**Folding room divider: product brief**

**Who needs it and why**
- People in small flats and shared rooms, who want to hide a bed, a desk or a changing corner without building anything.
- The style is the Japanese paper screen: small upright panes in a dark grid on a pale, glowing ground.
- It is a cheap mail-order article. Cost matters more than anything except safe, simple use.

**Volume**
- 20,000 a year.

**Size and mass**
- Opened flat: at least 1.45 m wide and 1.5 m high.
- Folded, over everything that sticks out: at most 480 mm wide and 100 mm deep.
- At most 8 kg, so that one person can carry it.

**Use**
- It arrives ready to stand, and nothing is fixed to floor or wall.
- Any fold can be set toward either side, and the screen closes flat from either setting.
- With 90 to 120 degrees between panels it stands unaided, and does not tip on a floor that slopes 5 degrees.
- With panels in line and nobody pulling, the gap between them is at most 8 mm.
- At least 40% of its face lets light through, softened so that no outline can be made out.

**Loads**
- Lifted by the top of one panel, with the rest hanging from it.
- Pulled open by its outer edge with 100 N.
- Pushed with 27 N in the middle of a panel while somebody holds the screen.

**Environment**
- Dry, heated rooms. Panels must stay flat and joints free through the seasons.
- No formal load rating is asked for.

## Design

## What the brief fixes

Three demands pull against each other: a wide screen, a small stack, and joints that fold both ways with hardly any gap. The loads are small. At the 8 kg limit the screen weighs 78 N. If it is lifted by an end panel while drawn straight, the other three weigh 59 N and their centre lies 609 mm from the first joint. With hinges 1330 mm apart, that pulls the top one with 59 × 609 / 1330 = 27 N. The 100 N pull on the outer edge is therefore the hinges' worst case.

## Choices weighed

| Choice | Option | Result |
|---|---|---|
| Panels | Three | A 480 mm stack leaves 469 mm panels, so 3 × 469 + 12 = 1419 mm opened: too narrow |
| | **Four, 400 × 1700 × 18.5** | 1618 mm opened |
| | Five | 5 × 18.5 + 4 × 1.5 + 6.5 = 105 mm folded: too deep |
| Joint | Butt hinge | Folds to one side only |
| | Two axes side by side in the middle of the thickness | To fold flat they must be 18.5 mm apart, which leaves that much gap in line |
| | **Crossed links** | Folds both ways with a 6 mm gap |
| Grid | Cut from one board | The 84 openings waste 68% of it, and a router rounds their corners |
| | **Half-lapped strips** | Square corners and much less waste |
| Frame wood | Pine, about 500 kg/m³ | 10.9 dm³ of frame brings the screen to 8.0 kg: nothing to spare |
| | **Cedar, up to 400 kg/m³** | About 6.9 kg |

## A joint that changes its axis

A joint has three hinges. In each, both facing stile edges carry a leaf with one eye at the front and one at the back, in opposite halves of its height. The upper link runs from the left leaf's front eye to the right leaf's back eye; the lower link crosses it. Folded backward, the joint turns about the back pins; folded forward, about the front pins. It changes over when the panels are in line.

The axes are 20 mm apart, against a panel of 18.5, so folded faces lie 1.5 mm apart. The 6 mm gap takes the leaf's eye, 5 mm across, with 0.5 mm to each stile.

Links in line lie square to a pull, so slack is magnified. Pins are fast in the links and have 0.1 mm of play in the leaves. With link eyes also 20 mm apart, the gap could open by √(20.1² − 20²) = 2.0 mm. I set them at 19.92, and it opens by √(20.02² − 20²) = 0.9 mm.

A lifted panel's weight passes between the end faces of leaf eye and link fork, not along the pins. Half the pins hang head down, so each is caught between its head and a point flared to 3.5 mm over a 2.5 mm eye.

## Panes that take a push

The panel has 6 × 14 cells of 43 × 103 mm between bars 13 mm wide and 5 mm deep. The cross bars span the short way, so they keep 3 mm of depth at each lap and the uprights 2. An even split would cut the cross bar's section modulus at the lap from 19.5 to 13.5 mm³.

Border strips 7 mm wide close the grid and sit in a groove round the frame, 6 mm wide and 7.5 deep. The white sheet is glued to the back of the grid. Its edge ends 2 mm inside the wood's, so the wood enters the groove first.

The stiles run 3.5 mm past the rails at both ends, and the eight lower horns are the feet. Two dowels at each corner stop the rail from twisting.

## Pieces and how they are made

| Piece | Per screen | Material | Process and what it asks |
|---|---|---|---|
| End and hinge stiles | 2 + 6 | Cedar, painted | Sawn, then grooved and bored on the router; hinge screws drilled in a jig. Both ends alike, so one piece serves left and right |
| Rail | 8 | Cedar, painted | Sawn, grooved, end-bored in a jig; dowels clear of the groove |
| Upright and cross bars | 20 + 52 | Pine, painted | Planed strip, notched in bundles; one thickness, all notches in one face |
| Side and end strips | 8 + 8 | Pine, painted | As the bars |
| Sheet | 4 | Polyester nonwoven, 80 g/m² | Cut from the roll; plain outline |
| Leaf, link | 18 + 18 | S235 strip, 1.2 mm, blackened | Progressive die; one thickness, and a bend radius equal to it |
| Pin | 36 | C10C wire, 2.5 mm, blackened | Cold headed and knurled; hollow point for staking |

At 360,000 leaves and as many links a year, dies are worth their price. Bought parts are 32 beech dowels 6 × 30 and 36 countersunk wood screws 3 × 16.

## Putting it together

1. Lay cross bars and end strips in a jig, notches up. Glue in the uprights and side strips, then glue the sheet to the back.
2. Dowel both rails to one stile, slide the lattice along their grooves, and close the frame with the other stile. Frames are painted beforehand, with glue faces bare.
3. Pin and stake one link to each leaf on the bench. Screw these half hinges to the stiles through the 7 mm windows in the links.
4. Bring the panels together and press in the last pins from above and below. Their points now face each other less than 3 mm apart, so fold the joint the other way, which parts them, and stake them.

## Check against the brief

| Target | Verdict |
|---|---|
| Opened size | Met: 1618 × 1700 mm, against at least 1450 × 1500 |
| Folded size | Met: 411 × 85 mm over the knuckles (78.5 mm over the frames), against at most 480 × 100 |
| 8 kg | Met: cedar at 400 kg/m³ gives 4.4 kg of frame and, with paint and glue, 6.9 kg in all. The 5.9 kg that I aim for needs frame wood near 300 |
| Ready to stand, unfixed | Met: its joints are pinned in the works, and the horns only rest on the floor |
| Folds either way, closes flat | Met at the drawn sizes: 180 degrees each way, if neighbouring joints turn opposite ways |
| Stands on a 5 degree slope | Tipping met: feet rows 200 mm apart at 120 degrees, so atan(100/850) = 6.7 degrees; 9.4 at 90. Slipping feet to be tested |
| Safe use | Missed: at 120 degrees, 5 N at shoulder height starts it tipping |
| Gap of 8 mm | Not shown: at rest 6.9 mm at the drawn sizes, but links 0.08 mm longer bring it to 8, and links more than 0.02 mm shorter bind. A tolerance that the dies can hold must be worked out. It opens further while pulled |
| 40% of face passes light | Met: 84 × 43 × 103 mm is 55% |
| No outlines visible | To be tested |
| Lifted by one panel | To be tested. The rail sees only about 2 MPa |
| 100 N pull | To be tested. I estimate 170 N in each top link with the screen straight: 154 MPa in its curls and nearly 170 in the leaf's tongue, against 235 |
| 27 N push | To be tested. One cross bar alone would see 27 × 323 / 4 / 19.5 = 112 MPa, and pine bears about 85, so the uprights must spread the load. I estimate 48 MPa at 27 N when they do |
| Seasons | To be tested; every strip has its grain along its length |
| Cheap, 20,000 a year | Processes suit the volume; not costed, which must be done before release |

One weak spot I do not accept. At 120 degrees, 68 × 100 / 1400 = 5 N at shoulder height starts the screen tipping, and opened quite flat it does not stand, so a child who brushes against it can bring it down. Safe use is missed, and the screen must not be released until it has a wider footing, which the model below still lacks. Bars that turn out under the middle of the rails are not enough: between the stiles they can be 323 mm long, so at 120 degrees they reach 323 / 2 × cos 30° = 140 mm from the middle and raise the 5 N only to 7. To bear 20 N, the feet would have to reach 20 × 1400 / 68 = 412 mm to either side. Still to be worked out are the push that the screen must bear, and feet that reach far enough for it, stay put when turned out, trip nobody and fold into the 15 mm of depth that the stack has left.

Besides the links' tolerance, two other weak spots stay open. The pins are the least certain part of the pull: 170 N gives about 110 MPa if the link's eyes hold their ends straight, but 300 if they let them tip. Either the wire must be shown to bear that, or the pins must be thicker. In the stack the middle joint's knuckles clear the end stiles by only 0.9 mm, so a panel 1 mm too wide keeps it slightly ajar: the width needs a tolerance that rules this out, or the end panels must be narrower.

design.py (build123d, millimetres) builds the pieces and their assembly, and ends with product, the parts list, where each made piece names the folder of its shop programs. Its other words: bodies: what moves as one, the first standing still; joins: how the copies of a body hold; joints: a tree, each at 0 in the pose drawn; stops: copies that meet at the end of a range; loops: pins that close a linkage; order: each copy with the way it comes from, and how far; show: about six seconds of the product at work; set: formed after fitting; yearly: how many are made in a year; spec: the ratings, loads, sizes and flows of such a product.

FILE: design.py
"""Four-panel folding room divider with two-way hinges."""
from math import atan, copysign, cos, degrees, radians, sin

from build123d import *


# Panel
WIDTH, HEIGHT, THICK = 400, 1700, 18.5
COLUMNS, ROWS = 6, 14
CELL_W, CELL_H, BAR = 43, 103, 13
HORN = 3.5  # the stiles stand past the rails; the lower horns are the feet
EASE = 1  # radius on the long edges of stiles and rails
OPEN_W = COLUMNS * (CELL_W + BAR) - BAR
OPEN_H = ROWS * (CELL_H + BAR) - BAR
STILE_W = (WIDTH - OPEN_W) / 2
RAIL_H = (HEIGHT - OPEN_H) / 2 - HORN
LATTICE_T, SHEET_T = 5, 0.5
CROSS_NOTCH, LAP_PLAY = 2, 0.2  # the cross bars span the short way and carry, so their notches are the shallower
UPRIGHT_NOTCH = LATTICE_T - CROSS_NOTCH
BORDER = 7  # the strips round the lattice, inside the groove
INFILL_W, INFILL_H = OPEN_W + 2 * BORDER, OPEN_H + 2 * BORDER
SHEET_INSET, SHEET_R = 2, 1  # the wood enters the groove ahead of the cloth
SHEET_W, SHEET_H = INFILL_W - 2 * SHEET_INSET, INFILL_H - 2 * SHEET_INSET
GROOVE_W, GROOVE_DEPTH, LEAD_IN = 6, BORDER + 0.5, 1
GROOVE_Y = -2  # toward the front, so that the sheet lies in the middle of the frame
GLUE_LINE = 0.1  # between the lattice and the groove's front wall
LATTICE_Y = GROOVE_Y - GROOVE_W / 2 + GLUE_LINE + LATTICE_T / 2
GROOVE_L = OPEN_H + 2 * GROOVE_DEPTH  # between its round ends
DOWEL_D, DOWEL_L = 6, 30
DOWEL_HOLE, DOWEL_DEPTH = DOWEL_D + 0.1, DOWEL_L / 2 + 1  # for DIN 68150 dowels
DOWEL_AT = (18, 32)  # from the rail's inner edge
DOWEL_Z = [end * (OPEN_H / 2 + at) for end in (-1, 1) for at in DOWEL_AT]

# Hinge
HINGE_Z = (-665, 0, 665)  # from the middle of the stile
HINGE_L, LINK_H = 45, 21
HALF = (HINGE_L - LINK_H) / 2  # from the hinge's middle to each link and screw
GAP = 6  # between panels in line
PIN_SPAN = 20  # between the front and the back axis
SHUT = 180 + degrees(atan((PIN_SPAN - THICK) / WIDTH))  # folded so far, the outer stiles meet
STRIP_T, BEND_R, CORNER_R = 1.2, 1.2, 0.6
LEAF_W, LINK_W, WINDOW_D = 13, 11, 7
TONGUE_W, END_PLAY = 11, 0.3  # the leaf's eye, between the link's two
FORK_GAP = TONGUE_W + 2 * END_PLAY
PRONG_W = (LINK_H - FORK_GAP) / 2
PIN_D, PIN_PLAY = 2.5, 0.1  # the pin is fast in the link and turns in the leaf
LINK_SPAN = PIN_SPAN - 0.8 * PIN_PLAY  # short links take up the play, so that panels in line don't gape
# Each knuckle: the crank's angle, and the eye's height, reach and inside radius
LEAF_EYE = (20, GAP / 2, PIN_SPAN / 2, (PIN_D + PIN_PLAY) / 2)
LINK_EYE = (-45, STRIP_T / 2, LINK_SPAN / 2, PIN_D / 2)
CURL = 290  # degrees
HEAD_D, HEAD_H, HEAD_R = 4, 0.8, 0.4
KNURL_D, KNURL_L = PIN_D + 0.08, 4  # a straight knurl under the head bites in the link's outer eye
POINT = 0.3  # the pin's chamfer before it is staked
HOLLOW_D, HOLLOW_IN = 1.5, 0.3  # the point is hollow to so far inside the eye: it flares before the shank swells
FLARE_D, FLARE_H, FLARE_R = 3.5, 0.4, 0.3  # the point, staked over the link's inner eye
SCREW_D, SCREW_L, SCREW_HEAD = 3, 16, 6  # DIN 7505 countersunk chipboard screw
SCREW_HOLE = 4.6  # the head's cone centres the leaf and lies flush
PILOT_D, PILOT_SINK = 2, 4.2
SCREW_Z = [z + side * HALF for z in HINGE_Z for side in (-1, 1)]

HEADING, FOLDS = -64, (70, -68, 53)


def make_end_stile():
    """Upright along z, its inner edge on x = 0."""
    with BuildPart() as stile:
        with BuildSketch():
            RectangleRounded(STILE_W, THICK, EASE, align=(Align.MAX, Align.CENTER))
        extrude(amount=HEIGHT / 2, both=True)
        with BuildSketch(Plane.YZ), Locations((GROOVE_Y, 0)):
            SlotCenterToCenter(GROOVE_L, GROOVE_W, rotation=90)
        extrude(amount=-GROOVE_DEPTH, mode=Mode.SUBTRACT)
        chamfer(stile.faces().sort_by(Axis.X)[-1].inner_wires().edges(), LEAD_IN)
        with Locations(Plane.YZ), Locations([(0, z) for z in DOWEL_Z]):
            Hole(DOWEL_HOLE / 2, DOWEL_DEPTH)
    return stile.part


def make_hinge_stile():
    with BuildPart() as stile:
        add(make_end_stile())
        with Locations([Pos(-STILE_W, 0, z) * Rot(Y=-90) for z in SCREW_Z]):
            CounterSinkHole(PILOT_D / 2, PILOT_SINK / 2, SCREW_L, 90)
    return stile.part


def make_rail():
    """Along x, its inner edge on z = 0."""
    with BuildPart() as rail:
        with BuildSketch(Plane.YZ) as section:
            RectangleRounded(THICK, RAIL_H, EASE, align=(Align.CENTER, Align.MIN))
            with Locations((GROOVE_Y, 0)):
                Rectangle(GROOVE_W, GROOVE_DEPTH, align=(Align.CENTER, Align.MIN), mode=Mode.SUBTRACT)
            chamfer(section.vertices().group_by(Axis.Y)[0].sort_by(Axis.X)[1:3], LEAD_IN)
        extrude(amount=OPEN_W / 2, both=True)
        with Locations([Pos(end * OPEN_W / 2, 0, z) * Rot(Y=end * 90) for end in (-1, 1) for z in DOWEL_AT]):
            Hole(DOWEL_HOLE / 2, DOWEL_DEPTH)
    return rail.part


def lapped(width, cell, cells, notch):
    """A strip along x, with a notch in its top face for each bar and border strip that crosses it."""
    with BuildPart() as strip:
        Box(cells * (cell + BAR) - BAR + 2 * BORDER, width, LATTICE_T)
        with BuildSketch(Plane.XY.offset(LATTICE_T / 2)), GridLocations(cell + BAR, 0, cells + 1, 1):
            Rectangle(BAR + LAP_PLAY, width)
        extrude(amount=-notch, mode=Mode.SUBTRACT)
    return strip.part


def make_upright_bar():
    return lapped(BAR, CELL_H, ROWS, UPRIGHT_NOTCH)


def make_side_strip():
    return lapped(BORDER, CELL_H, ROWS, UPRIGHT_NOTCH)


def make_cross_bar():
    return lapped(BAR, CELL_W, COLUMNS, CROSS_NOTCH)


def make_end_strip():
    return lapped(BORDER, CELL_W, COLUMNS, CROSS_NOTCH)


def make_sheet():
    with BuildPart() as sheet:
        with BuildSketch():
            RectangleRounded(SHEET_H, SHEET_W, SHEET_R)
        extrude(amount=SHEET_T)
    return sheet.part


def neck(crank, height, reach, radius):
    """Where a knuckle's crank starts, and the straight that leads from it to the eye."""
    a, bend, eye = radians(crank), copysign(BEND_R + STRIP_T / 2, crank), radius + STRIP_T / 2
    straight = (height - STRIP_T / 2 - eye * cos(a) - bend * (1 - cos(a))) / sin(a)
    return reach - (bend - eye) * sin(a) - straight * cos(a), straight


def knuckle(width, crank, height, reach, radius):
    """The end of a tongue that points along x, cranked and then curled round the pin."""
    start, straight = neck(crank, height, reach, radius)
    with BuildPart() as eye:
        with BuildSketch(Plane.XZ):
            with BuildLine():
                bend = JernArc((start, STRIP_T / 2), (1, 0), BEND_R + STRIP_T / 2, crank)
                ramp = PolarLine(bend @ 1, straight, crank)
                JernArc(ramp @ 1, ramp % 1, radius + STRIP_T / 2, CURL)
            trace(line_width=STRIP_T)
        extrude(amount=width / 2, both=True)
    return eye.part


def make_leaf():
    """Its back on z = 0, the pins along y; one tongue to the front and one to the back."""
    eye, (start, _) = knuckle(TONGUE_W, *LEAF_EYE), neck(*LEAF_EYE)
    with BuildPart() as leaf:
        with BuildSketch() as plate:
            Rectangle(LEAF_W, HINGE_L)
            with PolarLocations(0, 2), Locations((0, -HALF)):
                Rectangle(start, TONGUE_W, align=(Align.MIN, Align.CENTER))
            fillet(plate.vertices().filter_by_position(Axis.X, -LEAF_W / 2, LEAF_W / 2), CORNER_R)
        extrude(amount=STRIP_T)
        with PolarLocations(0, 2), Locations((0, -HALF)):
            add(eye)
        with Locations((0, HALF, STRIP_T), (0, -HALF, STRIP_T)):
            CounterSinkHole(SCREW_HOLE / 2, SCREW_HEAD / 2, STRIP_T, 90)
    return leaf.part


def make_link():
    """A fork at each end, and a window over the screw; the pins lie in the plate's middle plane."""
    eye, (start, _) = knuckle(PRONG_W, *LINK_EYE), neck(*LINK_EYE)
    with BuildPart() as link:
        with BuildSketch():
            Rectangle(2 * start, LINK_H)
            with PolarLocations(LINK_W / 2, 2):
                RectangleRounded(LINK_W, FORK_GAP, CORNER_R, align=(Align.MIN, Align.CENTER), mode=Mode.SUBTRACT)
            Circle(WINDOW_D / 2, mode=Mode.SUBTRACT)
        extrude(amount=STRIP_T)
        with PolarLocations(0, 2), GridLocations(0, LINK_H - PRONG_W, 1, 2):
            add(eye)
    return link.part


def make_pin():
    """As staked, its head's underside on z = 0; the knurl is drawn plain, at its crests."""
    with BuildPart() as pin:
        Cylinder(HEAD_D / 2, HEAD_H, align=(Align.CENTER, Align.CENTER, Align.MIN))
        fillet(pin.edges().sort_by(Axis.Z)[-1], HEAD_R)
        for diameter, length in ((KNURL_D, KNURL_L), (PIN_D, LINK_H)):
            Cylinder(diameter / 2, length, align=(Align.CENTER, Align.CENTER, Align.MAX))
        with Locations((0, 0, -LINK_H - FLARE_H)):
            for diameter, length, mode in ((FLARE_D, FLARE_H, Mode.ADD), (HOLLOW_D, FLARE_H + HOLLOW_IN, Mode.SUBTRACT)):
                Cylinder(diameter / 2, length, align=(Align.CENTER, Align.CENTER, Align.MIN), mode=mode)
        fillet(pin.faces().sort_by(Axis.Z)[0].inner_wires().edges(), FLARE_R)
    return pin.part


def make_dowel():
    # The bought dowel is fluted, so that glue and air leave the hole
    with BuildPart() as dowel:
        Cylinder(DOWEL_D / 2, DOWEL_L, rotation=(0, 90, 0))
        chamfer(dowel.edges().filter_by(GeomType.CIRCLE), 0.8)
    return dowel.part


def make_screw():
    """Countersunk, with a cross recess; the top of its head on z = 0."""
    r, head = SCREW_D / 2, SCREW_HEAD / 2
    with BuildPart() as screw:
        with BuildSketch(Plane.XZ):
            Polygon((0, 0), (0, -SCREW_L), (0.1, -SCREW_L), (r, 1.2 * SCREW_D - SCREW_L), (r, r - head), (head, 0), align=None)
        revolve(axis=Axis.Z)
        with BuildSketch(Plane.XZ, Plane.YZ):
            Polygon((-r, 0), (0, -1.8), (r, 0), align=None)
        extrude(amount=0.3, both=True, mode=Mode.SUBTRACT)
    return screw.part


# Places. A panel's origin is its middle; an edge's origin is the middle of the gap beside a hinge stile.
TO_EDGE, TURNED, FLIPPED, ROLLED = Pos(X=(WIDTH + GAP) / 2), Rot(Z=180), Rot(X=180), Rot(Y=180)
# The lattice's middle, with x up and z to the front. The uprights pass in front of the cross bars.
INFILL = Plane((0, LATTICE_Y, 0), x_dir=(0, 0, 1), z_dir=(0, -1, 0)).location
UPRIGHTS, CROSSES = GridLocations(0, CELL_W + BAR, 1, COLUMNS - 1), GridLocations(CELL_H + BAR, 0, ROWS - 1, 1)
SIDE_STRIPS, END_STRIPS = GridLocations(0, OPEN_W + BORDER, 1, 2), GridLocations(OPEN_H + BORDER, 0, 2, 1)
ON_EDGE = Rot(0, 90, 90)
# A link lies on one leaf and is pinned to it; its other pin is the axis that the joint stands open about.
OWN_AXIS, OPEN_AXIS = Pos(Y=-PIN_SPAN / 2), Pos(Y=PIN_SPAN / 2)
PINS = [Pos(Y=end * LINK_SPAN / 2) for end in (-1, 1)]

panels, edges, links = [Pos(Z=HEIGHT / 2) * Rot(Z=HEADING)], [], []
for fold in FOLDS:
    axis = Pos(Y=copysign(PIN_SPAN / 2, fold))
    left = panels[-1] * TO_EDGE
    right = left * axis * Rot(Z=fold) * axis.inverse()
    panels.append(right * TO_EDGE)
    edges += [left, right * TURNED]
    links += [left, right * TURNED * FLIPPED] if fold > 0 else [left * FLIPPED, right * TURNED]
sides = [panel * side * Pos(X=-OPEN_W / 2) for panel in panels for side in (Pos(), ROLLED)]

if __name__ == "__main__":
    end_stile, hinge_stile, rail, dowel = make_end_stile(), make_hinge_stile(), make_rail(), make_dowel()
    upright_bar, cross_bar, sheet = make_upright_bar(), make_cross_bar(), make_sheet()
    side_strip, end_strip = make_side_strip(), make_end_strip()
    leaf, link, pin, screw = make_leaf(), make_link(), make_pin(), make_screw()
    assembly = Compound(children=[
        *[side * end_stile for side in (sides[0], sides[-1])],  # End stile
        *[side * hinge_stile for side in sides[1:-1]],  # Hinge stile
        *[panel * end * Pos(Z=OPEN_H / 2) * rail for panel in panels for end in (Pos(), ROLLED)],  # Rail
        *[side * Pos(Z=z) * dowel for side in sides for z in DOWEL_Z],  # Dowel
        *[panel * INFILL * at * FLIPPED * upright_bar for panel in panels for at in UPRIGHTS],  # Upright bar
        *[panel * INFILL * at * FLIPPED * side_strip for panel in panels for at in SIDE_STRIPS],  # Side strip
        *[panel * INFILL * at * Rot(Z=90) * cross_bar for panel in panels for at in CROSSES],  # Cross bar
        *[panel * INFILL * at * Rot(Z=90) * end_strip for panel in panels for at in END_STRIPS],  # End strip
        *[panel * INFILL * Pos(Z=-LATTICE_T / 2 - SHEET_T) * sheet for panel in panels],  # Sheet
        *[edge * Pos(-GAP / 2, 0, z) * ON_EDGE * leaf for edge in edges for z in HINGE_Z],  # Leaf
        *[edge * Pos(STRIP_T - GAP / 2, 0, z) * ON_EDGE * screw for edge in edges for z in SCREW_Z],  # Screw
        *[Pos(Z=z) * at * Pos(-STRIP_T / 2, 0, HALF) * ON_EDGE * link for at in links for z in HINGE_Z],  # Link
        *[Pos(Z=z) * at * eye * Pos(Z=HINGE_L / 2) * pin for eye in PINS for at in links for z in HINGE_Z],  # Pin
    ])


def copies(piece, index, count):
    """The names in the index-th run of count copies."""
    return [f"{piece}-{index * count + n + 1}" for n in range(count)]


def way(place, direction):
    return tuple((place * Pos(direction)).position - place.position)


def put(names, place, direction, travel):
    return {"put": names, "from": way(place, direction), "travel": travel}


UP, RIGHT, PER_EDGE = (0, 0, 1), (1, 0, 0), len(HINGE_Z)
STILES = ["End stile-1", *copies("Hinge stile", 0, len(edges)), "End stile-2"]
bodies, joins, joints, loops, stops, order = {}, [], [], [], [], []

# The lattice is glued up in a jig, and the sheet laid on its back. Dowels locate the rails on one stile,
# the lattice slides in along their grooves, and the other stile closes the frame.
# Half hinges are pinned and staked on the bench and screwed on through the links' windows. The last pins, pressed in
# from above and below, join the panels. They are staked with the joint folded the other way, which parts them and
# lays their points bare; a hinge can also be pinned and staked whole and screwed to the stacked panels.
for p, panel in enumerate(panels):
    side_strips, end_strips, rails, cloth = copies("Side strip", p, 2), copies("End strip", p, 2), copies("Rail", p, 2), f"Sheet-{p + 1}"
    uprights, crosses = copies("Upright bar", p, COLUMNS - 1) + side_strips, copies("Cross bar", p, ROWS - 1) + end_strips
    body = bodies[f"panel {p + 1}"] = [*rails, *uprights, *crosses, cloth]
    joins += [[upright, cross, "glue"] for upright in uprights for cross in crosses]
    joins += [[cloth, strip, "glue"] for strip in uprights + crosses]
    joins += [[rail, strip, "glue"] for rail, strip in zip(rails, end_strips[::-1])]
    order.append({"group": f"lattice {p + 1}", "steps": [
        {"put": crosses}, put(uprights, panel, (0, -1, 0), 20), put([cloth], panel, (0, 1, 0), 20)]})
    for s, strip, ends in zip((2 * p, 2 * p + 1), side_strips[::-1], (rails, rails[::-1])):
        dowels = copies("Dowel", s, len(DOWEL_Z))
        body += [STILES[s], *dowels]
        joins += [[STILES[s], piece, "glue"] for piece in (strip, *rails, *dowels)]
        joins += [[dowel, ends[z < 0], "glue"] for dowel, z in zip(dowels, DOWEL_Z)]
    steps = [{"put": [STILES[2 * p]]}, put(copies("Dowel", 2 * p, len(DOWEL_Z)), panel, RIGHT, 30), put(rails, panel, RIGHT, 30),
             put([f"@lattice {p + 1}"], panel, RIGHT, WIDTH), put(copies("Dowel", 2 * p + 1, len(DOWEL_Z)), panel, RIGHT, 30),
             put([STILES[2 * p + 1]], panel, RIGHT, 30)]
    for e in range(max(2 * p - 1, 0), min(2 * p + 1, len(edges))):
        leaves, screws, forks = copies("Leaf", e, PER_EDGE), copies("Screw", e, len(SCREW_Z)), copies("Link", e, PER_EDGE)
        own_pins, open_pins = copies("Pin", e, PER_EDGE), copies("Pin", len(edges) + e, PER_EDGE)
        body += leaves + screws
        bodies[f"links {e + 1}"] = forks + own_pins + open_pins
        joins += [[pin, fork, how] for pin, fork in zip(own_pins + open_pins, 2 * forks) for how in ("press", "stake")]
        for n in range(PER_EDGE):
            half = f"half hinge {e * PER_EDGE + n + 1}"
            order.append({"group": half, "steps": [
                {"put": [leaves[n]]}, put([forks[n]], edges[e], RIGHT, 30), put([own_pins[n]], links[e], UP, 30)]})
            steps.append(put([f"@{half}"], edges[e], RIGHT, 30))
        steps.append(put(screws, edges[e], RIGHT, 30))
    order.append({"group": f"panel {p + 1}", "steps": steps})
order.append({"put": ["@panel 1"]})

# "fold" turns a joint to the side it stands open to, and "link" is the second link, which goes with it.
# In line there is no stop: the pins change over, and "reverse" turns the joint the other way.
# Nothing in the hinge keeps an angle; the feet's friction on the floor does.
for j, fold in enumerate(FOLDS):
    first = {f"fold {j + 1}": -fold}
    if j == 1:  # the middle joint shuts the other way only when the end panels are turned that way too
        first |= {f"{name} {k + 1}": -FOLDS[k] for name in ("fold", "reverse") for k in (0, 2)}
    left, right, full = 2 * j, 2 * j + 1, copysign(SHUT, fold)
    this, following, near, far = f"panel {j + 1}", f"panel {j + 2}", f"links {left + 1}", f"links {right + 1}"
    hinge = {"type": "hinge", "axis": UP, "at": tuple((links[left] * OPEN_AXIS).position)}
    folding = {**hinge, "range": sorted((-fold, full - fold)), "after": {f"reverse {j + 1}": 0}}
    joints += [
        {**hinge, "name": f"reverse {j + 1}", "on": this, "moves": near, "at": tuple((links[left] * OWN_AXIS).position),
         "range": sorted((0, -full)), "after": first},
        {**folding, "name": f"fold {j + 1}", "on": near, "moves": following},
        {**folding, "name": f"link {j + 1}", "on": this, "moves": far}]
    stops += [{"joint": f"{name} {j + 1}", "at": at, "between": [STILES[left], STILES[right + 2]]}
              for name, at in (("fold", full - fold), ("reverse", -full))]
    loops.append({"between": [far, following], "at": tuple((links[right] * OWN_AXIS).position), "axis": UP})
    order.append(put([f"@{following}"], edges[left] * Rot(Z=fold / 2), RIGHT, 60))
    order += [put(copies("Pin", len(edges) + e, PER_EDGE), links[e], UP, 30) for e in (left, right)]

AS_DRAWN = {f"{name} {j + 1}": 0 for name in ("fold", "reverse") for j in range(len(FOLDS))}
STACKED = AS_DRAWN | {f"fold {j + 1}": copysign(180, fold) - fold for j, fold in enumerate(FOLDS)}
LAST_IN_LINE = AS_DRAWN | {"fold 3": -FOLDS[2]}
FRAME = {"material": "cedar", "finish": "#1c1c1d paint"}
LATTICE = {**FRAME, "material": "pine"}
STEEL = {"material": "mild steel S235", "finish": "blackened steel"}
product = {
    "name": "Four-panel folding room divider",
    "yearly": 20000,
    "pieces": {
        "End stile": {"folder": "end_stile", **FRAME},
        "Hinge stile": {"folder": "hinge_stile", **FRAME},
        "Rail": {"folder": "rail", **FRAME},
        "Upright bar": {"folder": "upright_bar", **LATTICE},
        "Cross bar": {"folder": "cross_bar", **LATTICE},
        "Side strip": {"folder": "side_strip", **LATTICE},
        "End strip": {"folder": "end_strip", **LATTICE},
        "Sheet": {"folder": "sheet", "material": "fabric", "finish": "white fabric"},  # polyester nonwoven of 80 g/m2
        "Leaf": {"folder": "leaf", **STEEL},
        "Link": {"folder": "link", **STEEL},
        "Pin": {"folder": "pin", **STEEL, "material": "cold-heading steel C10C", "set": True},
        "Dowel": {"bought": f"beech dowel {DOWEL_D} x {DOWEL_L}", "material": "beech", "finish": "beech", "grams": 0.6},
        "Screw": {"bought": f"WOOD {SCREW_D}x{SCREW_L}", "finish": "blackened steel"},
    },
    "bodies": bodies, "joins": joins, "joints": joints, "loops": loops, "stops": stops, "order": order,
    "show": [
        {"move": STACKED, "seconds": 1.8},
        {"move": AS_DRAWN, "seconds": 1.8},
        {"move": LAST_IN_LINE, "seconds": 0.5},
        {"move": LAST_IN_LINE | {"reverse 3": -100}, "seconds": 0.8},
        {"move": LAST_IN_LINE, "seconds": 0.8},
        {"move": AS_DRAWN, "seconds": 0.5}],
    "spec": {"size": [None, None, HEIGHT], "grams": 5900, "loads": [
        {"on": "Rail-1", "newtons": 70, "way": UP},  # carried by a top rail
        {"on": "End stile-2", "newtons": 100, "way": way(panels[-1], RIGHT)},  # pulled open
        {"on": "Cross bar-20", "newtons": 27, "way": way(panels[1], (0, 1, 0))}]},  # pushed while held; standing free, it tips at 11 N
}
